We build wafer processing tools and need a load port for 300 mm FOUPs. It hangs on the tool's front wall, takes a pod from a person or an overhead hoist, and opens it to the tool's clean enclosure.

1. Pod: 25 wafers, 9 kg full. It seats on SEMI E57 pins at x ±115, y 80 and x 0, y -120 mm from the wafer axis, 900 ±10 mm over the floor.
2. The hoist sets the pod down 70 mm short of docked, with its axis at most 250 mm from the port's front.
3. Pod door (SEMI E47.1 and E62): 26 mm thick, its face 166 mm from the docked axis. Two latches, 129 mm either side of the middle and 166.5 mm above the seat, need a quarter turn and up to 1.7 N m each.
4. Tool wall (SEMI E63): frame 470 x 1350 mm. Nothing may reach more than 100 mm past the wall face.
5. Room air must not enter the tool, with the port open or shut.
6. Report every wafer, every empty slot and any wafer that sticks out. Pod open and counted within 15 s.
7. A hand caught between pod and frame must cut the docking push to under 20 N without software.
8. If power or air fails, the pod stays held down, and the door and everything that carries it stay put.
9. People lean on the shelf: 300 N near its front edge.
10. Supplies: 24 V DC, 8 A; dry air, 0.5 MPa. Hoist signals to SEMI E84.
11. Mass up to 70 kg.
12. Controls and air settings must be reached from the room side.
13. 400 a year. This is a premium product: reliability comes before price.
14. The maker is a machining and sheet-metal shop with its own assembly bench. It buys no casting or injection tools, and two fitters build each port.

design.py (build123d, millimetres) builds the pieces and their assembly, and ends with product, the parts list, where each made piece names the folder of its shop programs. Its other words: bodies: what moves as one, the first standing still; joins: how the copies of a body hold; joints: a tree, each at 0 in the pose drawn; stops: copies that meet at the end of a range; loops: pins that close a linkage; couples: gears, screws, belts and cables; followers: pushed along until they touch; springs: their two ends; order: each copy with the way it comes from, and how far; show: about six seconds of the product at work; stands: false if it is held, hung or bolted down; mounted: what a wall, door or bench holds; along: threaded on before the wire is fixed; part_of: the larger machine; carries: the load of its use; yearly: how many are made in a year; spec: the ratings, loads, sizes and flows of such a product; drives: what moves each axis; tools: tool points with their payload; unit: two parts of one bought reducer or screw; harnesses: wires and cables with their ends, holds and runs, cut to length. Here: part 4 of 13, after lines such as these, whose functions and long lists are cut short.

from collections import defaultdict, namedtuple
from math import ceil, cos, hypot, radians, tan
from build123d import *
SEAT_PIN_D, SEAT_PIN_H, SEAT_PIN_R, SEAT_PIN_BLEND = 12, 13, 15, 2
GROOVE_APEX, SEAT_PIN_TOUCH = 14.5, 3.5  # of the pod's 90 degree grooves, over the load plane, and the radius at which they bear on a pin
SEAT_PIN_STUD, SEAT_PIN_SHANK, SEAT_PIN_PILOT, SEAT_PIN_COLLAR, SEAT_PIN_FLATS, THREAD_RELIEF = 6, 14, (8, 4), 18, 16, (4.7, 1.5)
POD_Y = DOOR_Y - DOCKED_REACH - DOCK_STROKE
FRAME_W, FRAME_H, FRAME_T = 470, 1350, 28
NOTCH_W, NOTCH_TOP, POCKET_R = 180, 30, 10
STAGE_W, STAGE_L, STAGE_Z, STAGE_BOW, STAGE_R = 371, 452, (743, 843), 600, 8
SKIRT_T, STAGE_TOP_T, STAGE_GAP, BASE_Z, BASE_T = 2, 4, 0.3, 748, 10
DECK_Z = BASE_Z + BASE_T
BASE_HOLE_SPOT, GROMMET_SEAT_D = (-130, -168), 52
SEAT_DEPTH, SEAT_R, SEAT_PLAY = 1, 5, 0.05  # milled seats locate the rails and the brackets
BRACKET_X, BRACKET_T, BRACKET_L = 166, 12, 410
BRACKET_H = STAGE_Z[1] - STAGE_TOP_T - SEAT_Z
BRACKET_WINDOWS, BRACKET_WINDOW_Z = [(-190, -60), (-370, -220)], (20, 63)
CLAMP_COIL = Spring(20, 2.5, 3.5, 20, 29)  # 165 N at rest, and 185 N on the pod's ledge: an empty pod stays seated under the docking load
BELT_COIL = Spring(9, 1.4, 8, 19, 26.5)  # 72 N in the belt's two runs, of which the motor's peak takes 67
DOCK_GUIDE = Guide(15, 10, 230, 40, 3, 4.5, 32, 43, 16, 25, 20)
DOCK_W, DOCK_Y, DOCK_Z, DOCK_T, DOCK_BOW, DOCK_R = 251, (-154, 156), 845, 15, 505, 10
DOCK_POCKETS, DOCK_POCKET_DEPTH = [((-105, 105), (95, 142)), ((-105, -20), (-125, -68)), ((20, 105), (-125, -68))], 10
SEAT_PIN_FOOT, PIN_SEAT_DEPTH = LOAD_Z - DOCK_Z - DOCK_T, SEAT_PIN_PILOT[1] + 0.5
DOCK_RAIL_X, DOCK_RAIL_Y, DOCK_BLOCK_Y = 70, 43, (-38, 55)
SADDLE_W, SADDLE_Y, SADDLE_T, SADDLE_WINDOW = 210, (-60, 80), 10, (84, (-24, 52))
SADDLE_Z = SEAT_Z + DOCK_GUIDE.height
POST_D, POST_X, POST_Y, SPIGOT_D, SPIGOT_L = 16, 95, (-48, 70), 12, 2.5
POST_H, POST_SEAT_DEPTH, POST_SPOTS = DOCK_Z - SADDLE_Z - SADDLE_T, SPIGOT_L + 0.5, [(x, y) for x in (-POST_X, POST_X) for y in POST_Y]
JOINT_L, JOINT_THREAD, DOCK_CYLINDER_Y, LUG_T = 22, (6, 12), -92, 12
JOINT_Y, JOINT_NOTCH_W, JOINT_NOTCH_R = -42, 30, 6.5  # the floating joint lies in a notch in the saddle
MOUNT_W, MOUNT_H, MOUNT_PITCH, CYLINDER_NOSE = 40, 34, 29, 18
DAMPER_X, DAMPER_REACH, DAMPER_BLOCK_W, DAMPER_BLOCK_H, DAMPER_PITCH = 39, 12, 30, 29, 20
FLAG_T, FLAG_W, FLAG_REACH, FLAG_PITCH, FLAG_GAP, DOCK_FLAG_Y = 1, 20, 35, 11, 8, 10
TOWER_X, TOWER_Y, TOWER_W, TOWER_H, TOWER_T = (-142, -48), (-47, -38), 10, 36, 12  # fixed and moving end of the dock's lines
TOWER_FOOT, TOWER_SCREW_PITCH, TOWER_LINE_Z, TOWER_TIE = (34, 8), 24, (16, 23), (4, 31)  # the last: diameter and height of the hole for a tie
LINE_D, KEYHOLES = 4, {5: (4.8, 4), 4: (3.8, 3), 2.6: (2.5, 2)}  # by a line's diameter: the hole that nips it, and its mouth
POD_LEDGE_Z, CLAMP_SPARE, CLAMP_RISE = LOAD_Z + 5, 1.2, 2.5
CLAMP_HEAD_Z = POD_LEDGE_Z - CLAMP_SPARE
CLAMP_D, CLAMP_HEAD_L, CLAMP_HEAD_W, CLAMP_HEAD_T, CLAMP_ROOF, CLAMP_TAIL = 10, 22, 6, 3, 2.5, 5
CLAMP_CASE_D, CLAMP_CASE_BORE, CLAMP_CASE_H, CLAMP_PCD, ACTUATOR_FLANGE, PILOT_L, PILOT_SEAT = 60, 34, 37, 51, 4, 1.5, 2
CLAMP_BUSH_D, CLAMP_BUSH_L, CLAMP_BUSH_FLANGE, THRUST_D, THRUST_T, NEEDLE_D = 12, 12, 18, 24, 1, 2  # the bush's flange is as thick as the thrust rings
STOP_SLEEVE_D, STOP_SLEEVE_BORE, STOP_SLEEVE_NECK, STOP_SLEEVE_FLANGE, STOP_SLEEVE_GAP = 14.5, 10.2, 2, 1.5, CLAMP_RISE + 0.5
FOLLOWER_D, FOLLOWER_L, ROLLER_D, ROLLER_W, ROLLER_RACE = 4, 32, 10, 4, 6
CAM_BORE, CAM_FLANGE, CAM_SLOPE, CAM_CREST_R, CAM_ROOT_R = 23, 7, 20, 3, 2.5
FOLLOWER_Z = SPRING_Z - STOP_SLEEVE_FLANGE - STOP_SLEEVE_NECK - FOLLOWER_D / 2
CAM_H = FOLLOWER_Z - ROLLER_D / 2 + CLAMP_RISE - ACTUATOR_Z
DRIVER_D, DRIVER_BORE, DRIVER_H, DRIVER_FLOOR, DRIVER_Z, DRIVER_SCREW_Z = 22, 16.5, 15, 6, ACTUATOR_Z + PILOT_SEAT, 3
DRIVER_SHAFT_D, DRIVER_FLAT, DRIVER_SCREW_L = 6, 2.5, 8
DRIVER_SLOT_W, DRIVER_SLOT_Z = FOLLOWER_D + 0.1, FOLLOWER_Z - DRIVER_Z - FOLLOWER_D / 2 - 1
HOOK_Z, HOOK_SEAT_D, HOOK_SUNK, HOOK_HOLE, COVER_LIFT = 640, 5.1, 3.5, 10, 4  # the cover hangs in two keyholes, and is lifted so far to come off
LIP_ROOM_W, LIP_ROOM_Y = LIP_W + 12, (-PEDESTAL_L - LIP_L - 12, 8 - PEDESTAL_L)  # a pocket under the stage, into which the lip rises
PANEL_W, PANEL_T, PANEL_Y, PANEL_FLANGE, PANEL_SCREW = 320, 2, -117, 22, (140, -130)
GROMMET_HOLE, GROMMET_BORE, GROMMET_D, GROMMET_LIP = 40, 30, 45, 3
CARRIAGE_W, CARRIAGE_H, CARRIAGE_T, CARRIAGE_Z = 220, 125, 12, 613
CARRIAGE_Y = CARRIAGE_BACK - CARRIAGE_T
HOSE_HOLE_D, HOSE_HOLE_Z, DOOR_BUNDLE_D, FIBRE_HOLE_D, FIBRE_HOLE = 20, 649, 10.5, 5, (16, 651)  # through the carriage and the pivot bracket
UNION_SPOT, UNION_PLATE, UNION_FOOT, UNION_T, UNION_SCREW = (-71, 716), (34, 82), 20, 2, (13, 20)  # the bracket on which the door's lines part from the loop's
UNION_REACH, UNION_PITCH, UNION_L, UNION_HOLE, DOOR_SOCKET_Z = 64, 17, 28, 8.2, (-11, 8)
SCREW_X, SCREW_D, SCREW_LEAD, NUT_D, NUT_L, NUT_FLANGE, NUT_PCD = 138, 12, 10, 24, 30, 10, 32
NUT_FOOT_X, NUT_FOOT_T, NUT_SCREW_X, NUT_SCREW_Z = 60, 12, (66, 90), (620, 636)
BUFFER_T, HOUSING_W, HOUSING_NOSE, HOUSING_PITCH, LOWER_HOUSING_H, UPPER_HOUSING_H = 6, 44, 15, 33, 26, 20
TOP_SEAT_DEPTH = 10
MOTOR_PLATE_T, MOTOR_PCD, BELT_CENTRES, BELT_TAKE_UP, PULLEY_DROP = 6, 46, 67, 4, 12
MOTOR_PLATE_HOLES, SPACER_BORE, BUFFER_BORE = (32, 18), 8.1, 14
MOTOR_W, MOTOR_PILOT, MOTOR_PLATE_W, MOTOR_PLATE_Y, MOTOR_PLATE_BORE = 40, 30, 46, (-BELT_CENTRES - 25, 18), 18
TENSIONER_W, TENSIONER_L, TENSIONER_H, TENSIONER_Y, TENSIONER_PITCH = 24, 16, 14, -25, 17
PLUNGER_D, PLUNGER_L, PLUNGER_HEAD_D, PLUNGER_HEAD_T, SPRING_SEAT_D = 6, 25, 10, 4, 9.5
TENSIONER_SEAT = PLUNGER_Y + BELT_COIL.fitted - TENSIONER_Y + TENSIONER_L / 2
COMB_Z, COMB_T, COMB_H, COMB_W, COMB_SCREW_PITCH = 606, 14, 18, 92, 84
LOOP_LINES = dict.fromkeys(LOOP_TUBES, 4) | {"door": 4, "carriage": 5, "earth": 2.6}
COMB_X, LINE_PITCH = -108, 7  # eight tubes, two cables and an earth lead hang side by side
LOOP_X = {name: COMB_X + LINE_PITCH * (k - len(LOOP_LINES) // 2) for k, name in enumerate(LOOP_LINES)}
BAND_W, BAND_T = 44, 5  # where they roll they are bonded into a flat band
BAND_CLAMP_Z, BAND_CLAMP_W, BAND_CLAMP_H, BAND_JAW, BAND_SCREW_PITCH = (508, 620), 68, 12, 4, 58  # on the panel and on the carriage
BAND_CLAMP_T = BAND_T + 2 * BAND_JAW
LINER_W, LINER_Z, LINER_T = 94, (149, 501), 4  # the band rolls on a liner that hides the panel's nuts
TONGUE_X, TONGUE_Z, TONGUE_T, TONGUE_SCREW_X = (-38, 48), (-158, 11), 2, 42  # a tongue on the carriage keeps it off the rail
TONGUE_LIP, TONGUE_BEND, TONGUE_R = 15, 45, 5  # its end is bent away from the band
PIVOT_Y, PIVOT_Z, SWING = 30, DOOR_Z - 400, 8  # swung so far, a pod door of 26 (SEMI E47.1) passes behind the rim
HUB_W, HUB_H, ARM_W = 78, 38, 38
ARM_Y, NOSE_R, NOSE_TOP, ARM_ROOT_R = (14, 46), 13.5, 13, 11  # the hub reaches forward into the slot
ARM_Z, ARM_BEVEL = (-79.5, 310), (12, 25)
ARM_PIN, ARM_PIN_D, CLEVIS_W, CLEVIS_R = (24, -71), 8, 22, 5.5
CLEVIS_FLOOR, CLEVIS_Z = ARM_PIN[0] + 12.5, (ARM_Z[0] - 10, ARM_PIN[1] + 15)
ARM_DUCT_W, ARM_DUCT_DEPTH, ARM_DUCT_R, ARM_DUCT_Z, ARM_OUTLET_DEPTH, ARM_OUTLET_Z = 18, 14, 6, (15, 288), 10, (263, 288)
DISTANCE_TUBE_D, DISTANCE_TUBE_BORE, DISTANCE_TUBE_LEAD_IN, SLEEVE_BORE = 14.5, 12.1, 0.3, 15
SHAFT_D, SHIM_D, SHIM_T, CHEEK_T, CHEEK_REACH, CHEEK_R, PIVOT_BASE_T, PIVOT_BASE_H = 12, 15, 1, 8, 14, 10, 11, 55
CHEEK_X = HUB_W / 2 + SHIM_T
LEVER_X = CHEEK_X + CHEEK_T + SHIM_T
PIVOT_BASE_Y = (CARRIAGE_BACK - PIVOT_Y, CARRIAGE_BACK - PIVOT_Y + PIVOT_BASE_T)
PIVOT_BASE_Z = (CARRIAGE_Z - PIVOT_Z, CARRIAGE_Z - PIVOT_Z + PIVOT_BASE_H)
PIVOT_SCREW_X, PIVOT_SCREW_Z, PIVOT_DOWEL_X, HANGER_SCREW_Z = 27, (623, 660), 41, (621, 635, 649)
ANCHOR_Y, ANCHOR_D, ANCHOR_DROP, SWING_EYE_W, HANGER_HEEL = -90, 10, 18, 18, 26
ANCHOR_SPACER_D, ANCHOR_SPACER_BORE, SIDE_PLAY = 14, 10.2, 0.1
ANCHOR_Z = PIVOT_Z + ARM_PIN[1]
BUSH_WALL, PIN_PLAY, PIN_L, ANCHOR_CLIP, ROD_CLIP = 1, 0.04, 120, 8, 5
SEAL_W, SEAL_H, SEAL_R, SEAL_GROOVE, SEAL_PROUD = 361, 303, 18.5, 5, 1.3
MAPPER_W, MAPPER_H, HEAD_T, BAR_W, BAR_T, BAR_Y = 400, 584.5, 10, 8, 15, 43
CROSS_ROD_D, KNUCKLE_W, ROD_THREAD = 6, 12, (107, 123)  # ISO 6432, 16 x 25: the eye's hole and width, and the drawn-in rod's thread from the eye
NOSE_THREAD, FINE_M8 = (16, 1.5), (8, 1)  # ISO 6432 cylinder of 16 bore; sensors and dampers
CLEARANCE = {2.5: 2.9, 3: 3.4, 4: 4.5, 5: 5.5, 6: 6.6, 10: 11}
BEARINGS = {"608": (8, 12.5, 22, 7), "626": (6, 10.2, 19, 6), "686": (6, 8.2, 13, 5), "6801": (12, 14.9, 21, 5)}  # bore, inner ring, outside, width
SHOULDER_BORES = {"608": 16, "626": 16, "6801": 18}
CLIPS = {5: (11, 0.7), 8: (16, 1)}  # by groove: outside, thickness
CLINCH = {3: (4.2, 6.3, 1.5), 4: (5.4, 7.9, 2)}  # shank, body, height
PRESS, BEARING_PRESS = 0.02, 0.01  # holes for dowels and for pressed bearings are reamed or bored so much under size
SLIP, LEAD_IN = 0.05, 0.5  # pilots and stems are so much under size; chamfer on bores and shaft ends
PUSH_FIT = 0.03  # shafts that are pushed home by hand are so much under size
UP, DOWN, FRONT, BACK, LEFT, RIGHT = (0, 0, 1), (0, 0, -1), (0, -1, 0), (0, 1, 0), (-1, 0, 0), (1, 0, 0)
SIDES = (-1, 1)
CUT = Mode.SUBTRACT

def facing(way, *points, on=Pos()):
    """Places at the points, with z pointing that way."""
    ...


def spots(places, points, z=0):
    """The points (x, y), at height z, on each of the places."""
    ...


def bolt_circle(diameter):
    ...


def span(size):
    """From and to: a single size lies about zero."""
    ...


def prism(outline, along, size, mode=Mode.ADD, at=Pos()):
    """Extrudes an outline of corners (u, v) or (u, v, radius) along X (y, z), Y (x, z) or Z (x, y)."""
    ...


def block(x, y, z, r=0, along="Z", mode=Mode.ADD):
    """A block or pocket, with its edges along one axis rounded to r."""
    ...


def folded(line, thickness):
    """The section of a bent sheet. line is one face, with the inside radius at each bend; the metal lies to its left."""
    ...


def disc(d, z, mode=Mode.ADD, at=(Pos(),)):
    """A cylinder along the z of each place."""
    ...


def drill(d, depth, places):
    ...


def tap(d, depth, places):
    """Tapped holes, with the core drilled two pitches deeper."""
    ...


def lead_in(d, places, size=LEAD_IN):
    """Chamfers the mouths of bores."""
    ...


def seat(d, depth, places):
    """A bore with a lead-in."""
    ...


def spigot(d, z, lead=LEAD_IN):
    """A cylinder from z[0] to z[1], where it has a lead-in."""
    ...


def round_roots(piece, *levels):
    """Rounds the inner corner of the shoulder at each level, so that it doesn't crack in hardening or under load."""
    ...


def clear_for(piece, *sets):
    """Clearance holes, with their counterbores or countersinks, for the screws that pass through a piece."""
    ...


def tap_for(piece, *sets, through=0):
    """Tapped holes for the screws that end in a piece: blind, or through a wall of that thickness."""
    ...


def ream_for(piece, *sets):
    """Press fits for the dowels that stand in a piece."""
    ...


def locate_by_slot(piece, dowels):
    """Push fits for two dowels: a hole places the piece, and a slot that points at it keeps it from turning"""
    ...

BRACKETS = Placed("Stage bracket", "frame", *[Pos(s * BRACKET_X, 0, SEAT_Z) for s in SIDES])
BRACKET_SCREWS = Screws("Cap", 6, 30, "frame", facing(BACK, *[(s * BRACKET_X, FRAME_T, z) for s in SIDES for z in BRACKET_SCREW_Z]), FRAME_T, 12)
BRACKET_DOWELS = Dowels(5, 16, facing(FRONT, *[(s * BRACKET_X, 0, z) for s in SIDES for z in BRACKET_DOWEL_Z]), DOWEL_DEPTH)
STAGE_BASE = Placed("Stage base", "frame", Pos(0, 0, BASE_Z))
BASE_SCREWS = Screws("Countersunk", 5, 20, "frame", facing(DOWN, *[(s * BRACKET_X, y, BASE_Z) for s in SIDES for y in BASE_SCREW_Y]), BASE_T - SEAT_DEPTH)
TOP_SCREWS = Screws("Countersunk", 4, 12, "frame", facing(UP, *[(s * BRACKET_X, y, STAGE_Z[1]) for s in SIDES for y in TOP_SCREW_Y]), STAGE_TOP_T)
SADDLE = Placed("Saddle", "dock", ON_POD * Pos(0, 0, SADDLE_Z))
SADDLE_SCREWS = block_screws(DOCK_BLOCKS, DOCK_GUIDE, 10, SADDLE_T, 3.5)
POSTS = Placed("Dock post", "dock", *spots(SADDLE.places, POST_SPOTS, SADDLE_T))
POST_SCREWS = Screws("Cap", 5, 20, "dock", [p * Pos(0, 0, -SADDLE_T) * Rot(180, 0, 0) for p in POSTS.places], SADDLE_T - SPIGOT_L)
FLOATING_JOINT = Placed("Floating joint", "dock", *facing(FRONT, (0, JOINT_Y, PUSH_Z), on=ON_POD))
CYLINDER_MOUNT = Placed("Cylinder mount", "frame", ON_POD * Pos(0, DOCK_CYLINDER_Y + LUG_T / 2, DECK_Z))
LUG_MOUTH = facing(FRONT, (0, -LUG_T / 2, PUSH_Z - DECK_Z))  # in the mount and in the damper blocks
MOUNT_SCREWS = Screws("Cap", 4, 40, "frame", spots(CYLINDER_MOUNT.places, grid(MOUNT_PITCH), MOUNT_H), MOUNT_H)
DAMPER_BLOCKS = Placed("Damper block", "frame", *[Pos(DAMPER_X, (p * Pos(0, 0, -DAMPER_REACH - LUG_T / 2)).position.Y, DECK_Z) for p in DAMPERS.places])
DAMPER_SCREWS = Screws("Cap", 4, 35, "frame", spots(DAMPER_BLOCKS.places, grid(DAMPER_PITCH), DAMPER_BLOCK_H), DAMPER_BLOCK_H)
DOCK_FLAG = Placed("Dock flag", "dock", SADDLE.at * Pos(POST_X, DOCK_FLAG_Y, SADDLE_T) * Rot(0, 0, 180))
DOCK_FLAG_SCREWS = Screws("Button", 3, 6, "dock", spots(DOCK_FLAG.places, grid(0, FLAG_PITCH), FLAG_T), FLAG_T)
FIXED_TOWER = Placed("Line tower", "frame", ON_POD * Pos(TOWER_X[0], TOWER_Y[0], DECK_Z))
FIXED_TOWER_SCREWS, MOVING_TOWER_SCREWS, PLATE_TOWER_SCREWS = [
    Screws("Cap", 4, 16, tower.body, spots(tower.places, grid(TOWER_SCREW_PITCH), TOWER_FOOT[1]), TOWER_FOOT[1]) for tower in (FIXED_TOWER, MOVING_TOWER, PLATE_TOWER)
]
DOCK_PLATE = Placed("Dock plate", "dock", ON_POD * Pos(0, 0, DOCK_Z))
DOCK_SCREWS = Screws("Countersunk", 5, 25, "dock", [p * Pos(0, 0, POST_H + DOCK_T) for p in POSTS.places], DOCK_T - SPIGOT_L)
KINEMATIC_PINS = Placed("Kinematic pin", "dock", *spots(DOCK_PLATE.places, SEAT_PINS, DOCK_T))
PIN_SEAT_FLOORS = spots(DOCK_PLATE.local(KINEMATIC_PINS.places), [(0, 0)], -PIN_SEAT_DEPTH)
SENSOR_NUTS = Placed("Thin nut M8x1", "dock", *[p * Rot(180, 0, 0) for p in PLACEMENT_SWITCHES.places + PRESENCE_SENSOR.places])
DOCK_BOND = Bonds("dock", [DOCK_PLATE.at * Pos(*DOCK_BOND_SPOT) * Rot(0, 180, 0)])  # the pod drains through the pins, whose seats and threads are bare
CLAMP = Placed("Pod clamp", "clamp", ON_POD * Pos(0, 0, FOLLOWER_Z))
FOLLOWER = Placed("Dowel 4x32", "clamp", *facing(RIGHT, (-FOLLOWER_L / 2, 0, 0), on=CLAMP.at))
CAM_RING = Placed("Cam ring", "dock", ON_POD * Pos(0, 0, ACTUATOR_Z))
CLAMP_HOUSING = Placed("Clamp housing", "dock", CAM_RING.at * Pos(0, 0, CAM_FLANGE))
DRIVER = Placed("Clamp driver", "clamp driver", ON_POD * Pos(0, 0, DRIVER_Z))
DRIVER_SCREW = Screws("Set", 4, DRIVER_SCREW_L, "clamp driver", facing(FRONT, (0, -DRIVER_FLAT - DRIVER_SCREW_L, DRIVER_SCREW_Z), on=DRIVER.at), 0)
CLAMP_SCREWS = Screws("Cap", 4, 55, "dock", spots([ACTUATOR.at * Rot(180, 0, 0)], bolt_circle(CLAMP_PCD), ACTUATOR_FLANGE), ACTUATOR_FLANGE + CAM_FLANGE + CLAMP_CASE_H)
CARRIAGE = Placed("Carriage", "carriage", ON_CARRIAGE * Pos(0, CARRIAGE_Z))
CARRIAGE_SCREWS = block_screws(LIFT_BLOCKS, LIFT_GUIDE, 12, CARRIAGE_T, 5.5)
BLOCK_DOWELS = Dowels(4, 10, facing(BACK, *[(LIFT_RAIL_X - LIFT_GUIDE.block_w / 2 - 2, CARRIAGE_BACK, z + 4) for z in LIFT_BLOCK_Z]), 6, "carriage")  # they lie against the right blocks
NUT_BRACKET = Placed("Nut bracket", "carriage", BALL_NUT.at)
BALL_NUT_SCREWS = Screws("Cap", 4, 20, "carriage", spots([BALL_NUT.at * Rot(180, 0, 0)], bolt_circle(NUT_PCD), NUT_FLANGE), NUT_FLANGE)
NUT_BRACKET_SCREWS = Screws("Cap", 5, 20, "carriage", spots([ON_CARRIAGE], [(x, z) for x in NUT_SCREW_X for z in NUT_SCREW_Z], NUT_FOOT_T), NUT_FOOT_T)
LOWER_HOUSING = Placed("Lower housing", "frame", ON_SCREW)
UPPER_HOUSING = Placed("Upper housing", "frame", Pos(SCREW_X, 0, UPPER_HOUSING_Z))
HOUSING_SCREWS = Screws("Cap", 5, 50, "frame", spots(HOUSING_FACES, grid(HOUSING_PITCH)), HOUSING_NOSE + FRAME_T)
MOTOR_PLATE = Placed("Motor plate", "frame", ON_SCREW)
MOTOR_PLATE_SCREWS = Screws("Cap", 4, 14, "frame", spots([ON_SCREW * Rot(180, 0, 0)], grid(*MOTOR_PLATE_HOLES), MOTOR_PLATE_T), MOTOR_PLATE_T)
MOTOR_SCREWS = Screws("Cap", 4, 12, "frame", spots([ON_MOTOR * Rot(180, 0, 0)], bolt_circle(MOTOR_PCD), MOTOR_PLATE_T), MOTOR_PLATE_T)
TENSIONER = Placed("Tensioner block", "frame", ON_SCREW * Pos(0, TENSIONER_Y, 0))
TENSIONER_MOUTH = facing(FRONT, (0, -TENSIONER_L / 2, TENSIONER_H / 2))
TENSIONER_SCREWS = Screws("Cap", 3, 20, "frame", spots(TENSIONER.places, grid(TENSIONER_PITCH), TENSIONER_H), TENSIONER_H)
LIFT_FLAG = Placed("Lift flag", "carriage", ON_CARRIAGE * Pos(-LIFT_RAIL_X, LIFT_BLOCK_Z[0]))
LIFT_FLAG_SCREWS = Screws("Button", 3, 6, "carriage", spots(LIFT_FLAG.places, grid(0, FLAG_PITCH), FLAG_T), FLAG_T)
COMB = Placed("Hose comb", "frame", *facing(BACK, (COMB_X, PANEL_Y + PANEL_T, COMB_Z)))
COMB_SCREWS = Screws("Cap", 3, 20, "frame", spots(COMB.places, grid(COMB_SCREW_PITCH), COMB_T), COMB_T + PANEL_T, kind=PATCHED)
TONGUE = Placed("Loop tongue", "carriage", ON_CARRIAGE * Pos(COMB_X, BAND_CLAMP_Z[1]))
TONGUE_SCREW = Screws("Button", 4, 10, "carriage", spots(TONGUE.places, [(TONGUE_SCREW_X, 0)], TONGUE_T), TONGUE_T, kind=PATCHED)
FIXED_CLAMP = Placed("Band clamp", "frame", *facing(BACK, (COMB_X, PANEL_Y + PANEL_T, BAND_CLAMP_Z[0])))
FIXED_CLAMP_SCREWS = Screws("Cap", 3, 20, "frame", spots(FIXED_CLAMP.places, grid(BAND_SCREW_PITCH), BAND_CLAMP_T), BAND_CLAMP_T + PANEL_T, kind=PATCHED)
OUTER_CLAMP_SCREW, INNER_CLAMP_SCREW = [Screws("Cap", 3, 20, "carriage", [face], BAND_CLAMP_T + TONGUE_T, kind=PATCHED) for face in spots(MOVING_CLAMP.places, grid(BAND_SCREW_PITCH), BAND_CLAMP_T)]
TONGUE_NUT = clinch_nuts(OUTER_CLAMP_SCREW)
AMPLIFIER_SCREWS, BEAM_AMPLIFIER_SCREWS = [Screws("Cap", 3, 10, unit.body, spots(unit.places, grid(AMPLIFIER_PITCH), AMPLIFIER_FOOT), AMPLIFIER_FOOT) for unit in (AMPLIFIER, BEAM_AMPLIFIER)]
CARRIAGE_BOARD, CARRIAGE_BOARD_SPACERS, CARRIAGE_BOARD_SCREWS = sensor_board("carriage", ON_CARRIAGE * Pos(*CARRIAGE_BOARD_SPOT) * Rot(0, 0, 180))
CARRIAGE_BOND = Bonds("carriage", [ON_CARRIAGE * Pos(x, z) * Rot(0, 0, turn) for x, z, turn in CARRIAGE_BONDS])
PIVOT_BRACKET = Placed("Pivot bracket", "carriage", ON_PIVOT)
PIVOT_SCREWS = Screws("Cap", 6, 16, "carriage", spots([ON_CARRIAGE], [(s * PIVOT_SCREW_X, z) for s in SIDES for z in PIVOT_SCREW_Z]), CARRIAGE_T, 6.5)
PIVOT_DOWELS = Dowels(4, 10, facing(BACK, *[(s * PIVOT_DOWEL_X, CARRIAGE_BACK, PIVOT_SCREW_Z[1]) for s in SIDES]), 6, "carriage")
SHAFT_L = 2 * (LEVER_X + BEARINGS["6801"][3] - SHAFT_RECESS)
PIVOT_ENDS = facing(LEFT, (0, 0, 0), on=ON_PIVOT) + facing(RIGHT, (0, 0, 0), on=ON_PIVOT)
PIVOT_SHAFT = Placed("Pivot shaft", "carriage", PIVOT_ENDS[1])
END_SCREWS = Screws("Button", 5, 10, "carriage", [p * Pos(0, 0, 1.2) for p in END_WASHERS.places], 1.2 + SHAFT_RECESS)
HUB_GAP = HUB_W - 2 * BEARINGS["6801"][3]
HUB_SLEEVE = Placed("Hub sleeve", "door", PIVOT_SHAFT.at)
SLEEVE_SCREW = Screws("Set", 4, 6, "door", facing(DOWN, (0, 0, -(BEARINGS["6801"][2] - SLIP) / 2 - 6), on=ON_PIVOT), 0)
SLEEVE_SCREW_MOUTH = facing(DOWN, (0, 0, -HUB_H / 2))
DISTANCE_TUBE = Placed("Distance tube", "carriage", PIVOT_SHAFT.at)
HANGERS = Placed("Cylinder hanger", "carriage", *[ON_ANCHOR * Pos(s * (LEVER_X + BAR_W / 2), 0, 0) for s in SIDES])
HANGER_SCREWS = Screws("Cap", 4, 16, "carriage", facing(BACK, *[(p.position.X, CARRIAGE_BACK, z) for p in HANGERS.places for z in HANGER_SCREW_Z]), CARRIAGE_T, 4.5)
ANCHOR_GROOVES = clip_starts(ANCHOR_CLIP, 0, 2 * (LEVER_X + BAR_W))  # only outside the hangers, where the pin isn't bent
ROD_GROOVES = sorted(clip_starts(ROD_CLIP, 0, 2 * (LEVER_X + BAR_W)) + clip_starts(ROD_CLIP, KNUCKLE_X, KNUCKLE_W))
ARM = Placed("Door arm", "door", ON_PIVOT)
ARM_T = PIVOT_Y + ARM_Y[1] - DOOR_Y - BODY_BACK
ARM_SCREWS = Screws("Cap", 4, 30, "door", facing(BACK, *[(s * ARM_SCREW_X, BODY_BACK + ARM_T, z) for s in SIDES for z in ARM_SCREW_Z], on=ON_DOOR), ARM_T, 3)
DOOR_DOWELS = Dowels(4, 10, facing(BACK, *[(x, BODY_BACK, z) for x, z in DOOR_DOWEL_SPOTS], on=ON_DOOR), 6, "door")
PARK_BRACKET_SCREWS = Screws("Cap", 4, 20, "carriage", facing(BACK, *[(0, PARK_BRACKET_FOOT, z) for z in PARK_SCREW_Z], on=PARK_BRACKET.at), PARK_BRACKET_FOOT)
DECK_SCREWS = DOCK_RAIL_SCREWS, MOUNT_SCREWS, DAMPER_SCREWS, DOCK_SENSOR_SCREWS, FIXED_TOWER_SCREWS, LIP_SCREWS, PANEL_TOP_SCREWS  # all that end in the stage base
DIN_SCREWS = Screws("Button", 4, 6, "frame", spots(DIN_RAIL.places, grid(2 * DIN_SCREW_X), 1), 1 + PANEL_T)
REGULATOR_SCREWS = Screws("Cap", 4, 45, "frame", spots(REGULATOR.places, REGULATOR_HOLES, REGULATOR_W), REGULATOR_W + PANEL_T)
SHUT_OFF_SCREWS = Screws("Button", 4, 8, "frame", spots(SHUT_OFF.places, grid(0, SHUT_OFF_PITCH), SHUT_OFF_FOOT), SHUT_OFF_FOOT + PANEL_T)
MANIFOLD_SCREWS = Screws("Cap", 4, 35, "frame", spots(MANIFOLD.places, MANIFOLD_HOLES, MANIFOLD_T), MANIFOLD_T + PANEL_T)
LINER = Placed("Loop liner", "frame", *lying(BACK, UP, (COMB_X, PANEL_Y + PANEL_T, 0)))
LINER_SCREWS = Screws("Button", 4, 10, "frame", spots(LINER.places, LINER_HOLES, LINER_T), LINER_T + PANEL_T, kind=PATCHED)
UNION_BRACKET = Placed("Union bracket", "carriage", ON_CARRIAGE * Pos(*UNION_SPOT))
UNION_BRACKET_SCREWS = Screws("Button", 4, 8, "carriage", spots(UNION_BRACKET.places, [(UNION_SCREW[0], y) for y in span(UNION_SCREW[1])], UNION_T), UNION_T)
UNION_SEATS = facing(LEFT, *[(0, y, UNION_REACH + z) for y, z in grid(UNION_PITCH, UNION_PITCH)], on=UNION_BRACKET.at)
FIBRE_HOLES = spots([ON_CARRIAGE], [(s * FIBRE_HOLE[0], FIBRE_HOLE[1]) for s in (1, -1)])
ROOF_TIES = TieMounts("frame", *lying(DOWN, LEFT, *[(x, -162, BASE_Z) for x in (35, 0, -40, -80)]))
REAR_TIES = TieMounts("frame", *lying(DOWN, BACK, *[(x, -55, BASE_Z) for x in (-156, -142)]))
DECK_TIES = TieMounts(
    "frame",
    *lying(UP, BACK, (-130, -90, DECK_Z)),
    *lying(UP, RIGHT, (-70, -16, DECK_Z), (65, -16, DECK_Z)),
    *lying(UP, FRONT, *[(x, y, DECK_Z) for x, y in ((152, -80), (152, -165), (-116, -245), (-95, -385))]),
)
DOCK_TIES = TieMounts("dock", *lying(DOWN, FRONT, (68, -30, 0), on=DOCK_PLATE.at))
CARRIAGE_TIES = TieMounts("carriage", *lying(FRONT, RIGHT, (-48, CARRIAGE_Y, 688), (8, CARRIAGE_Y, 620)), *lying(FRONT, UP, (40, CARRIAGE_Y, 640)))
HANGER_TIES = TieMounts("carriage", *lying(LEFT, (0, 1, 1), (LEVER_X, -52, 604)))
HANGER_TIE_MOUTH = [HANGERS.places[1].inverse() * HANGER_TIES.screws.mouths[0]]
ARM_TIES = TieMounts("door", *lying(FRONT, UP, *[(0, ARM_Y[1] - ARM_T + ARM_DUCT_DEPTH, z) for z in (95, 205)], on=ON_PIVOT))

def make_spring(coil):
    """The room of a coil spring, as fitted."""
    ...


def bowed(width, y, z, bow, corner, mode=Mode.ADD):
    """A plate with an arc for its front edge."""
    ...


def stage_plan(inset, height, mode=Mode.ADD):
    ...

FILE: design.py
def base_seats():
    """Across and along, for the seats of both rails and both brackets."""
    rail_y = tuple(POD_Y + DOCK_RAIL_Y + end for end in span(DOCK_GUIDE.length + 12))
    seats = [(DOCK_RAIL_X, DOCK_GUIDE.w + SEAT_PLAY, rail_y), (BRACKET_X, BRACKET_T + 2 * SEAT_PLAY, (-STAGE_L, 10))]
    return [((s * x - width / 2, s * x + width / 2), y) for x, width, y in seats for s in SIDES]


def make_stage_base():
    with BuildPart() as base:
        stage_plan(SKIRT_T + 0.5, BASE_T)
        for x, y in base_seats():
            block(x, y, (BASE_T - SEAT_DEPTH, BASE_T), SEAT_R, mode=CUT)
        disc(GROMMET_HOLE, (0, BASE_T), CUT, [Pos(*BASE_HOLE_SPOT)])
        disc(GROMMET_SEAT_D, (0, BASE_T - PANEL_T), CUT, [Pos(*BASE_HOLE_SPOT)])
        block(LIP_ROOM_W, LIP_ROOM_Y, (0, COVER_LIFT), POCKET_R, mode=CUT)
        clear_for(STAGE_BASE, BASE_SCREWS)
        tap_for(STAGE_BASE, *DECK_SCREWS, DECK_TIES.screws, ROOF_TIES.screws, REAR_TIES.screws, through=BASE_T)
    return base.part


def make_stage_bracket():
    with BuildPart() as bracket:
        block(BRACKET_T, (-BRACKET_L, 0), (0, BRACKET_H))
        for y in BRACKET_WINDOWS:
            block(BRACKET_T, y, BRACKET_WINDOW_Z, POCKET_R, "X", CUT)
        locate_by_slot(BRACKETS, BRACKET_DOWELS)
        tap_for(BRACKETS, BRACKET_SCREWS, BASE_SCREWS, TOP_SCREWS)
    return bracket.part


def make_saddle():
    with BuildPart() as saddle:
        block(SADDLE_W, SADDLE_Y, (0, SADDLE_T), 5)
        block(JOINT_NOTCH_W, (SADDLE_Y[0] - 2 * JOINT_NOTCH_R, JOINT_Y), (0, SADDLE_T), JOINT_NOTCH_R, mode=CUT)
        block(*SADDLE_WINDOW, (0, SADDLE_T), POCKET_R, mode=CUT)
        seat(SPIGOT_D, POST_SEAT_DEPTH, SADDLE.local(POSTS.places))
        clear_for(SADDLE, SADDLE_SCREWS, POST_SCREWS)
        tap_for(SADDLE, DOCK_FLAG_SCREWS, MOVING_TOWER_SCREWS, through=SADDLE_T)
        tap(*JOINT_THREAD, SADDLE.local(FLOATING_JOINT.places))
    return saddle.part


def make_dock_post():
    with BuildPart() as post:
        disc(POST_D, (0, POST_H))
        chamfer(post.edges().filter_by(GeomType.CIRCLE), 0.3)
        spigot(SPIGOT_D - SLIP, (0, -SPIGOT_L))
        spigot(SPIGOT_D - SLIP, (POST_H, POST_H + SPIGOT_L))
        tap_for(POSTS, POST_SCREWS, DOCK_SCREWS)
    return post.part


def make_cylinder_mount():
    with BuildPart() as mount:
        block(MOUNT_W, LUG_T, (0, MOUNT_H))
        drill(NOSE_THREAD[0], LUG_T, LUG_MOUTH)
        clear_for(CYLINDER_MOUNT, MOUNT_SCREWS)
    return mount.part


def make_damper_block():
    with BuildPart() as lug:
        block(DAMPER_BLOCK_W, LUG_T, (0, DAMPER_BLOCK_H))
        drill(FINE_M8[0], LUG_T, LUG_MOUTH)
        clear_for(DAMPER_BLOCKS, DAMPER_SCREWS)
    return lug.part


def keyholes(line, length, depth, places):
    """Holes along z that nip a tube or cable, which is pressed in through a mouth along x."""
    hole, mouth = KEYHOLES[line]
    disc(hole, length, CUT, places)
    with Locations(*places):
        Box(depth, mouth, length, align=(Align.MIN, Align.CENTER, Align.CENTER), mode=CUT)


def tower_outline():
    x, foot, neck = TOWER_FOOT[0] / 2, TOWER_FOOT[1], TOWER_W / 2
    half = [(x, 0), (x, foot), (neck, foot, 3.2), (neck, TOWER_H, 2)]
    return half + [(-u, *rest) for u, *rest in half[::-1]]


def make_line_tower():
    """Holds one end of the dock's rolling bend: it nips two tubes, and the cables are tied on its head"""
    with BuildPart() as tower:
        prism(tower_outline(), "Y", TOWER_T)
        keyholes(LINE_D, TOWER_T, TOWER_W / 2, facing(FRONT, *[(0, 0, z) for z in TOWER_LINE_Z]))
        disc(TOWER_TIE[0], TOWER_W, CUT, facing(RIGHT, (0, 0, TOWER_TIE[1])))
        clear_for(FIXED_TOWER, FIXED_TOWER_SCREWS)
    return tower.part


def flag(drop, placed, screws):
    with BuildPart() as strip:
        vane = -FLAG_REACH - FLAG_T / 2
        prism(folded([(6, FLAG_T), (vane, FLAG_T, FLAG_T), (vane, FLAG_GAP - drop)], FLAG_T), "Y", FLAG_W)
        clear_for(placed, screws)
    return strip.part


def make_dock_flag():
    return flag(SADDLE_Z + SADDLE_T - DECK_Z, DOCK_FLAG, DOCK_FLAG_SCREWS)


def make_dock_plate():
    with BuildPart() as plate:
        bowed(DOCK_W, DOCK_Y, (0, DOCK_T), DOCK_BOW, DOCK_R)
        for x, y in DOCK_POCKETS:
            block(x, y, (0, DOCK_POCKET_DEPTH), POCKET_R, mode=CUT)
        seat(SEAT_PIN_PILOT[0], PIN_SEAT_DEPTH, DOCK_PLATE.local(KINEMATIC_PINS.places))
        drill(SEAT_PIN_STUD, DOCK_T, PIN_SEAT_FLOORS)
        drill(FINE_M8[0], DOCK_T, DOCK_PLATE.local(SENSOR_NUTS.places))
        seat(CLAMP_CASE_D, PILOT_SEAT, facing(DOWN, (0, 0, 0)))
        seat(CLAMP_BUSH_D, DOCK_T, facing(DOWN, (0, 0, PILOT_SEAT)))
        seat(SPIGOT_D, POST_SEAT_DEPTH, facing(DOWN, *[(x, y, 0) for x, y in POST_SPOTS]))
        tap_for(DOCK_PLATE, CLAMP_SCREWS, DOCK_BOND.screws, DOCK_TIES.screws, PLATE_TOWER_SCREWS)
        clear_for(DOCK_PLATE, DOCK_SCREWS)
    return plate.part


def seat_pin_crown():
    """Half the section of a pin's head. Its flank is one arc, which the groove's face touches at 45 degrees."""
    slant = SEAT_PIN_R * cos(radians(45))
    with BuildSketch() as section:
        Rectangle(SEAT_PIN_D / 2, SEAT_PIN_H, align=Align.MIN)
        with Locations((SEAT_PIN_TOUCH - slant, GROOVE_APEX - SEAT_PIN_TOUCH - slant)):
            Circle(SEAT_PIN_R, mode=Mode.INTERSECT)
        fillet([corner for corner in section.vertices() if min(corner.X, corner.Y) > LEAD_IN], SEAT_PIN_BLEND)
    return Pos(0, 0, SEAT_PIN_FOOT) * (Plane.XZ * section.sketch)


def make_kinematic_pin():
    """SEMI E57 pin. Its pilot places it, and its collar, screwed down tight, gives its height"""
    (pilot_d, pilot_l), (relief_d, relief_l) = SEAT_PIN_PILOT, THREAD_RELIEF
    with BuildPart() as pin:
        disc(SEAT_PIN_COLLAR, (0, SEAT_PIN_FOOT))
        block(SEAT_PIN_FLATS, SEAT_PIN_COLLAR, (0, SEAT_PIN_FOOT), mode=Mode.INTERSECT)
        revolve(seat_pin_crown(), Axis.Z)
        disc(pilot_d - PUSH_FIT, (-pilot_l, 0))
        disc(relief_d, (-SEAT_PIN_SHANK, 0))
        disc(SEAT_PIN_STUD, (-SEAT_PIN_SHANK, -pilot_l - relief_l))
        round_roots(pin, SEAT_PIN_FOOT, 0, -pilot_l, -pilot_l - relief_l)
        chamfer(pin.edges().sort_by(Axis.Z)[0], 0.7)
    return pin.part


def make_pod_clamp():
    """The T head enters a slot in the pod's base and turns across it. It is low and roofed, so that the pins centre the pod first"""
    shoulder, neck = DOCK_Z + DOCK_T - FOLLOWER_Z, CLAMP_HEAD_Z - FOLLOWER_Z
    with BuildPart() as clamp:
        spigot(CLAMP_HEAD_L, (neck, neck + CLAMP_HEAD_T), CLAMP_ROOF)
        half = [(CLAMP_HEAD_W / 2, neck), (CLAMP_HEAD_W / 2, neck + CLAMP_HEAD_T - CLAMP_ROOF), (CLAMP_HEAD_W / 2 - CLAMP_ROOF, neck + CLAMP_HEAD_T)]
        prism(half + [(-x, z) for x, z in half[::-1]], "Y", 2 * CLAMP_HEAD_L, Mode.INTERSECT)
        disc(CLAMP_HEAD_W - SLIP, (shoulder, neck))
        spigot(CLAMP_D - SLIP, (shoulder, -CLAMP_TAIL))
        disc(FOLLOWER_D - PRESS, (0, FOLLOWER_L), CUT, CLAMP.local(FOLLOWER.places))
    return clamp.part


def cam_vee():
    """Corners (across, z) of a vee that the rollers rest in, from crest to crest."""
    depth = CLAMP_RISE + ROLLER_D / 2 * (1 / cos(radians(CAM_SLOPE)) - 1)
    half = depth / tan(radians(CAM_SLOPE))
    return [(-half - 1, CAM_H), (-half, CAM_H, CAM_CREST_R), (0, CAM_H - depth, CAM_ROOT_R), (half, CAM_H, CAM_CREST_R), (half + 1, CAM_H)]


def cam_blank():
    with BuildPart() as ring:
        disc(CLAMP_CASE_D, (0, CAM_FLANGE))
        disc(CLAMP_CASE_BORE - SLIP, (0, CAM_H))
        round_roots(ring, CAM_FLANGE)
        disc(CAM_BORE, (0, CAM_H), CUT)
        seat(CLAMP_CASE_BORE, PILOT_SEAT, facing(DOWN, (0, 0, 0)))
    return ring.part


def make_cam_ring():
    """Turning, the rollers climb out of one vee, carry the head over the pod's ledge, and hang free over the other vee"""
    with BuildPart() as ring:
        add(cam_blank())
        for along in "XY":
            prism([*cam_vee(), (0, 2 * CAM_H)], along, CLAMP_CASE_D, CUT)
        clear_for(CAM_RING, CLAMP_SCREWS)
    return ring.part


def make_clamp_driver():
    with BuildPart() as driver:
        disc(DRIVER_D, (0, DRIVER_H))
        chamfer(driver.edges().filter_by(GeomType.CIRCLE), LEAD_IN)
        seat(DRIVER_BORE, DRIVER_H - DRIVER_FLOOR, [Pos(0, 0, DRIVER_H)])
        seat(DRIVER_SHAFT_D, DRIVER_FLOOR, facing(DOWN, (0, 0, 0)))
        block(DRIVER_D, DRIVER_SLOT_W, (DRIVER_SLOT_Z, DRIVER_H), mode=CUT)
        disc(DRIVER_SCREW.d, (-DRIVER_SCREW.length, 1), CUT, DRIVER.local(DRIVER_SCREW.faces))
    return driver.part


def make_clamp_housing():
    with BuildPart() as housing:
        disc(CLAMP_CASE_D - SLIP, (0, CLAMP_CASE_H))
        disc(CLAMP_CASE_BORE, (0, CLAMP_CASE_H), CUT)
        chamfer(housing.edges().filter_by(GeomType.CIRCLE), LEAD_IN)
        clear_for(CLAMP_HOUSING, CLAMP_SCREWS)
    return housing.part


def make_stop_sleeve():
    """Centres the spring and carries it on the follower. Its end meets the thrust ring if a clamped pod is pulled up"""
    foot, top = -STOP_SLEEVE_FLANGE - STOP_SLEEVE_NECK, CLAMP_COIL.fitted - STOP_SLEEVE_GAP
    with BuildPart() as sleeve:
        spigot(STOP_SLEEVE_D, (foot, top))
        disc(CLAMP_COIL.d, (-STOP_SLEEVE_FLANGE, 0))
        seat(STOP_SLEEVE_BORE, top - foot, [Pos(0, 0, top)])
    return sleeve.part


def make_clamp_spring():
    return make_spring(CLAMP_COIL)

# ---------------------------------------------------------------- Lift and pivot


def make_carriage():
    with BuildPart() as carriage:
        block(CARRIAGE_W, (0, CARRIAGE_H), (-CARRIAGE_T, 0), 4)
        seat(HOSE_HOLE_D, CARRIAGE_T, [Pos(0, HOSE_HOLE_Z - CARRIAGE_Z)])
        seat(FIBRE_HOLE_D, CARRIAGE_T, CARRIAGE.local(FIBRE_HOLES))
        ream_for(CARRIAGE, BLOCK_DOWELS, PIVOT_DOWELS)
        clear_for(CARRIAGE, CARRIAGE_SCREWS, PIVOT_SCREWS, HANGER_SCREWS)
        tap_for(CARRIAGE, NUT_BRACKET_SCREWS, TONGUE_SCREW, INNER_CLAMP_SCREW, through=CARRIAGE_T)
        tap_for(CARRIAGE, LIFT_FLAG_SCREWS, AMPLIFIER_SCREWS, CARRIAGE_BOARD_SCREWS, CARRIAGE_BOND.screws, UNION_BRACKET_SCREWS, CARRIAGE_TIES.screws)
    return carriage.part


def make_nut_bracket():
    toe, front, side = NUT_FOOT_X - SCREW_X, CARRIAGE_Y - NUT_FOOT_T, HOUSING_W / 2
    with BuildPart() as bracket:
        prism([(toe, front), (side, front, 5), (side, -front, 5), (-side, -front, 5), (-side, CARRIAGE_Y, 5.5), (toe, CARRIAGE_Y)], "Z", (0, NUT_L))
        seat(NUT_D, NUT_L, facing(DOWN, (0, 0, 0)))
        tap_for(NUT_BRACKET, BALL_NUT_SCREWS)
        clear_for(NUT_BRACKET, NUT_BRACKET_SCREWS)
    return bracket.part


def make_lower_housing():
    """Holds the pair of 608 bearings that carry the door's weight."""
    _, _, outside, width = BEARINGS["608"]
    with BuildPart() as housing:
        block(HOUSING_W, (-HOUSING_NOSE, FRAME_T), (0, LOWER_HOUSING_H))
        seat(outside - BEARING_PRESS, 2 * width, facing(DOWN, (0, 0, 0)))
        disc(SHOULDER_BORES["608"], (0, LOWER_HOUSING_H), CUT)
        clear_for(LOWER_HOUSING, HOUSING_SCREWS)
        tap_for(LOWER_HOUSING, MOTOR_PLATE_SCREWS)
    return housing.part


def make_upper_housing():
    """Its 608 bearing floats, so that the screw may grow."""
    outside = BEARINGS["608"][2]
    with BuildPart() as housing:
        block(HOUSING_W, (-HOUSING_NOSE, FRAME_T), (0, UPPER_HOUSING_H))
        seat(outside, TOP_SEAT_DEPTH, [Pos(0, 0, UPPER_HOUSING_H)])
        disc(SHOULDER_BORES["608"], (0, UPPER_HOUSING_H), CUT)
        clear_for(UPPER_HOUSING, HOUSING_SCREWS)
    return housing.part


def motor_slots():
    """Width and middle of the slots for the pilot and the four screws of a 40 mm servo flange."""
    return [(MOTOR_PILOT + 0.2, 0, -BELT_CENTRES), *[(CLEARANCE[MOTOR_SCREWS.d], x, y - BELT_CENTRES) for x, y in bolt_circle(MOTOR_PCD)]]


def make_motor_plate():
    """Retains the lower bearings. With its screws eased, the motor slides in the slots, and the tensioner's spring sets the belt."""
    with BuildPart() as plate:
        block(MOTOR_PLATE_W, MOTOR_PLATE_Y, (-MOTOR_PLATE_T, 0), 4)
        disc(MOTOR_PLATE_BORE, (-MOTOR_PLATE_T, 0), CUT)
        with BuildSketch():
            for width, x, y in motor_slots():
                with Locations((x, y)):
                    SlotCenterToCenter(BELT_TAKE_UP, width, rotation=90)
        extrude(amount=-MOTOR_PLATE_T, mode=CUT)
        clear_for(MOTOR_PLATE, MOTOR_PLATE_SCREWS)
        tap_for(MOTOR_PLATE, TENSIONER_SCREWS, through=MOTOR_PLATE_T)
    return plate.part


def make_tensioner_block():
    with BuildPart() as tensioner:
        block(TENSIONER_W, TENSIONER_L, (0, TENSIONER_H))
        drill(PLUNGER_D, TENSIONER_L, TENSIONER_MOUTH)
        drill(SPRING_SEAT_D, TENSIONER_SEAT, TENSIONER_MOUTH)
        clear_for(TENSIONER, TENSIONER_SCREWS)
    return tensioner.part


def make_tensioner_plunger():
    with BuildPart() as plunger:
        spigot(PLUNGER_HEAD_D, (0, PLUNGER_HEAD_T), 1.5)
        spigot(PLUNGER_D - 2 * SLIP, (0, -PLUNGER_L))
    return plunger.part


def make_tensioner_spring():
    return make_spring(BELT_COIL)


def make_bearing_spacer():
    return make_ring(SPACER_BORE, SCREW_D, MOTOR_PLATE_T)


def make_lift_buffer():
    return make_ring(BUFFER_BORE, NUT_D, BUFFER_T)


def make_lift_flag():
    return flag(FRAME_T - CARRIAGE_Y, LIFT_FLAG, LIFT_FLAG_SCREWS)


def make_hose_comb():
    with BuildPart() as comb:
        block(COMB_W, COMB_H, (0, COMB_T))
        for name, line in LOOP_LINES.items():
            keyholes(line, COMB_H, COMB_T / 2, [Plane((LOOP_X[name] - COMB_X, 0, COMB_T / 2), UP, FRONT).location])
        clear_for(COMB, COMB_SCREWS)
    return comb.part


def make_band_clamp():
    """A fork: the lift's band is slid in from the side, and the screw at the open end draws the jaws shut"""
    with BuildPart() as clamp:
        block(BAND_CLAMP_W, BAND_CLAMP_H, (0, BAND_CLAMP_T))
        block((-BAND_CLAMP_W / 2, BAND_W / 2), BAND_CLAMP_H, (BAND_JAW, BAND_JAW + BAND_T), mode=CUT)
        disc(BAND_T, BAND_CLAMP_H, CUT, facing(FRONT, (BAND_W / 2, 0, BAND_CLAMP_T / 2)))
        clear_for(FIXED_CLAMP, FIXED_CLAMP_SCREWS)
    return clamp.part


def make_loop_liner():
    """The lift's lines roll on it, clear of the nuts and screw ends on the panel's back"""
    with BuildPart() as liner:
        block(LINER_W, LINER_Z, (0, LINER_T), 4)
        disc(CLINCH[4][1] + 2, (-LINER_T, 0), CUT, LINER.local(REGULATOR_SCREWS.mouths + SHUT_OFF_SCREWS.mouths + MANIFOLD_SCREWS.mouths + DIN_SCREWS.mouths))
        disc(CLEARANCE[FIXED_CLAMP_SCREWS.d], (0, FIXED_CLAMP_SCREWS.grip), CUT, LINER.local(FIXED_CLAMP_SCREWS.mouths))
        clear_for(LINER, LINER_SCREWS)
    return liner.part


def make_loop_tongue():
    """Backs the rising side of the lift's loop"""
    (foot, top), lip = TONGUE_Z, Vector(TONGUE_LIP, 0).rotate(Axis.Z, TONGUE_BEND)
    with BuildPart() as tongue:
        prism(folded([(foot - lip.X, -lip.Y), (foot, 0, TONGUE_R), (top, 0)], TONGUE_T), "X", TONGUE_X)
        clear_for(TONGUE, TONGUE_SCREW, INNER_CLAMP_SCREW)
        clinch_holes(TONGUE, TONGUE_T, OUTER_CLAMP_SCREW.d, TONGUE_NUT)
    return tongue.part


def make_union_bracket():
    """On it the door's three tubes and its cable part from those of the lift's loop"""
    width, height = UNION_PLATE
    with BuildPart() as bracket:
        prism(folded([(0, height), (0, 0, UNION_T), (UNION_FOOT, 0)], UNION_T), "Y", width)
        drill(UNION_HOLE, UNION_T, UNION_BRACKET.local(UNION_SEATS))
        clear_for(UNION_BRACKET, UNION_BRACKET_SCREWS)
    return bracket.part


def cheek_outline():
    """Corners (y, z) of a cheek, from the bracket's base round the shaft."""
    root, low = PIVOT_BASE_Y[1], PIVOT_BASE_Z[0]
    return [(root, low), (CHEEK_REACH, low, CHEEK_R), (CHEEK_REACH, -low, CHEEK_R), (root, -low)]


def make_pivot_bracket():
    """Its left cheek places the door sideways; in the right one a bush slides, so that no stack has to fit the fork"""
    side = CHEEK_X + CHEEK_T
    with BuildPart() as bracket:
        block(2 * side, PIVOT_BASE_Y, PIVOT_BASE_Z)
        for s, bore in zip(SIDES, (SHAFT_D, SHIM_D)):
            prism(cheek_outline(), "X", (s * CHEEK_X, s * side))
            seat(bore, CHEEK_T, facing((s, 0, 0), (s * side, 0, 0)))
        seat(HOSE_HOLE_D, PIVOT_BASE_T, facing(FRONT, (0, PIVOT_BASE_Y[0], HOSE_HOLE_Z - PIVOT_Z)))
        drill(FIBRE_HOLE_D, PIVOT_BASE_T, PIVOT_BRACKET.local(spots(FIBRE_HOLES, [(0, 0)], -CARRIAGE_T)))
        locate_by_slot(PIVOT_BRACKET, PIVOT_DOWELS)
        tap_for(PIVOT_BRACKET, PIVOT_SCREWS, through=PIVOT_BASE_T)
    return bracket.part


def make_cheek_bush():
    length = CHEEK_T + 2 * SHIM_T
    with BuildPart() as bush:
        spigot(SHIM_D - PUSH_FIT, (length, 0), DISTANCE_TUBE_LEAD_IN)
        disc(SHAFT_D, (0, length), CUT)
        lead_in(SHAFT_D, [Pos(0, 0, length)], DISTANCE_TUBE_LEAD_IN)
    return bush.part


def make_pivot_shaft():
    with BuildPart() as shaft:
        disc(SHAFT_D - PUSH_FIT, SHAFT_L)
        chamfer(shaft.edges().filter_by(GeomType.CIRCLE), 0.5)
        tap_for(PIVOT_SHAFT, END_SCREWS)
    return shaft.part


def make_distance_tube():
    """Carries the end screws' pull from one inner ring to the other, past the balls"""
    with BuildPart() as spacer:
        disc(DISTANCE_TUBE_D, HUB_GAP)
        disc(DISTANCE_TUBE_BORE, HUB_GAP, CUT)
        lead_in(DISTANCE_TUBE_BORE, spots(DISTANCE_TUBE.local(PIVOT_ENDS), [(0, 0)], HUB_GAP / 2), DISTANCE_TUBE_LEAD_IN)
    return spacer.part


def make_hub_sleeve():
    """Locked in the arm's plain bore, it is the shoulder of both outer rings"""
    with BuildPart() as sleeve:
        disc(BEARINGS["6801"][2] - SLIP, HUB_GAP)
        chamfer(sleeve.edges().filter_by(GeomType.CIRCLE), 0.3)
        disc(SLEEVE_BORE, HUB_GAP, CUT)
        lead_in(SLEEVE_BORE, spots(HUB_SLEEVE.local(PIVOT_ENDS), [(0, 0)], HUB_GAP / 2), (SHOULDER_BORES["6801"] - SLEEVE_BORE) / 2)
    return sleeve.part


def make_cylinder_hanger():
    """Its heel reaches under the carriage; the left one's carries the park switch"""
    back, heel, top = CARRIAGE_Y - ANCHOR_Y, CARRIAGE_Z - HANGER_HEEL - ANCHOR_Z, HANGER_SCREW_Z[-1] + 8 - ANCHOR_Z
    edge, end = 12, -ANCHOR_DROP - 9
    with BuildPart() as hanger:
        prism([(-edge, end, 6), (edge, end, 6), (edge, 0, 12), (back, heel), (back, top), (back - 2 * edge, top, 6), (-edge, edge, 20)], "X", BAR_W)
        seat(ANCHOR_D, BAR_W, facing(RIGHT, (BAR_W / 2, 0, 0)))
        seat(CROSS_ROD_D, BAR_W, facing(RIGHT, (BAR_W / 2, 0, -ANCHOR_DROP)))
        tap_for(HANGERS, HANGER_SCREWS, PARK_BRACKET_SCREWS)
        drill(HANGER_TIES.screws.d, BAR_W, HANGER_TIE_MOUTH)
    return hanger.part


def clip_grooves(groove, starts):
    """From and to, along a pin, of the grooves for DIN 6799 clips."""
    return [(start, start + CLIPS[groove][1] + SLIP) for start in starts]


def grooved_pin(d, groove, starts):
    with BuildPart() as pin:
        disc(d - PIN_PLAY, PIN_L)
        chamfer(pin.edges().filter_by(GeomType.CIRCLE), 0.4)
        for z in clip_grooves(groove, starts):
            disc(d, z, CUT)
            disc(groove, z)
    return pin.part


def make_anchor_pin():
    return grooved_pin(ANCHOR_D, ANCHOR_CLIP, ANCHOR_GROOVES)


def make_anchor_spacer():
    """Keeps the swing cylinder's eye in the middle of its pin"""
    return make_ring(ANCHOR_SPACER_BORE, ANCHOR_SPACER_D, LEVER_X - SWING_EYE_W / 2 - 2 * SIDE_PLAY)


def make_cross_rod():
    return grooved_pin(CROSS_ROD_D, ROD_CLIP, ROD_GROOVES)


# ---------------------------------------------------------------- Door


def arm_outline():
    """Corners (y, z) of the arm, which thins above its hub."""
    (front, back), (low, top), underside = ARM_Y, ARM_Z, -HUB_H / 2
    nose = [(back - ARM_T, NOSE_TOP, ARM_ROOT_R), (-NOSE_R, NOSE_TOP, NOSE_TOP), (-NOSE_R, underside, NOSE_R), (front, underside, ARM_ROOT_R)]
    return [(front, low), (back - ARM_BEVEL[0], low), (back, low + ARM_BEVEL[1]), (back, top), (back - ARM_T, top), *nose]


def make_door_arm():
    front = ARM_Y[1] - ARM_T
    with BuildPart() as arm:
        prism(arm_outline(), "X", HUB_W)
        block(HUB_W, 2 * HUB_W, HUB_H, mode=Mode.INTERSECT)
        prism(arm_outline(), "X", ARM_W)
        seat(BEARINGS["6801"][2] - BEARING_PRESS, HUB_W, facing(RIGHT, (HUB_W / 2, 0, 0)))
        lead_in(BEARINGS["6801"][2] - BEARING_PRESS, facing(LEFT, (-HUB_W / 2, 0, 0)))
        drill(SLEEVE_SCREW.d, HUB_H / 2, SLEEVE_SCREW_MOUTH)
        # Clevis for the swing cylinder's rod end
        block(CLEVIS_W, (ARM_Y[0], CLEVIS_FLOOR), CLEVIS_Z, CLEVIS_R, "Y", CUT)
        disc(ARM_PIN_D - PRESS, ARM_W, CUT, facing(RIGHT, (0, *ARM_PIN)))
        # The door's tubes and cable lie in a duct
        block(ARM_DUCT_W, (front - ARM_ROOT_R, front + ARM_DUCT_DEPTH), ARM_DUCT_Z, ARM_DUCT_R, "Y", CUT)
        block(ARM_W, (front, front + ARM_OUTLET_DEPTH), ARM_OUTLET_Z, mode=CUT)
        locate_by_slot(ARM, DOOR_DOWELS)
        clear_for(ARM, ARM_SCREWS)
        tap_for(ARM, ARM_TIES.screws)
    return arm.part


def seal_line(inset=0):
    """Width, height and radius of a line that lies so far inside the middle of the seal's groove."""
    return SEAL_W - 2 * inset, SEAL_H - 2 * inset, SEAL_R - inset


def seal_groove(width, depth, inset=0):
    with BuildSketch(Plane.XZ) as band:
        RectangleRounded(*seal_line(inset - width / 2))
        RectangleRounded(*seal_line(inset + width / 2), mode=CUT)
    extrude(band.sketch, depth, dir=BACK, mode=CUT)
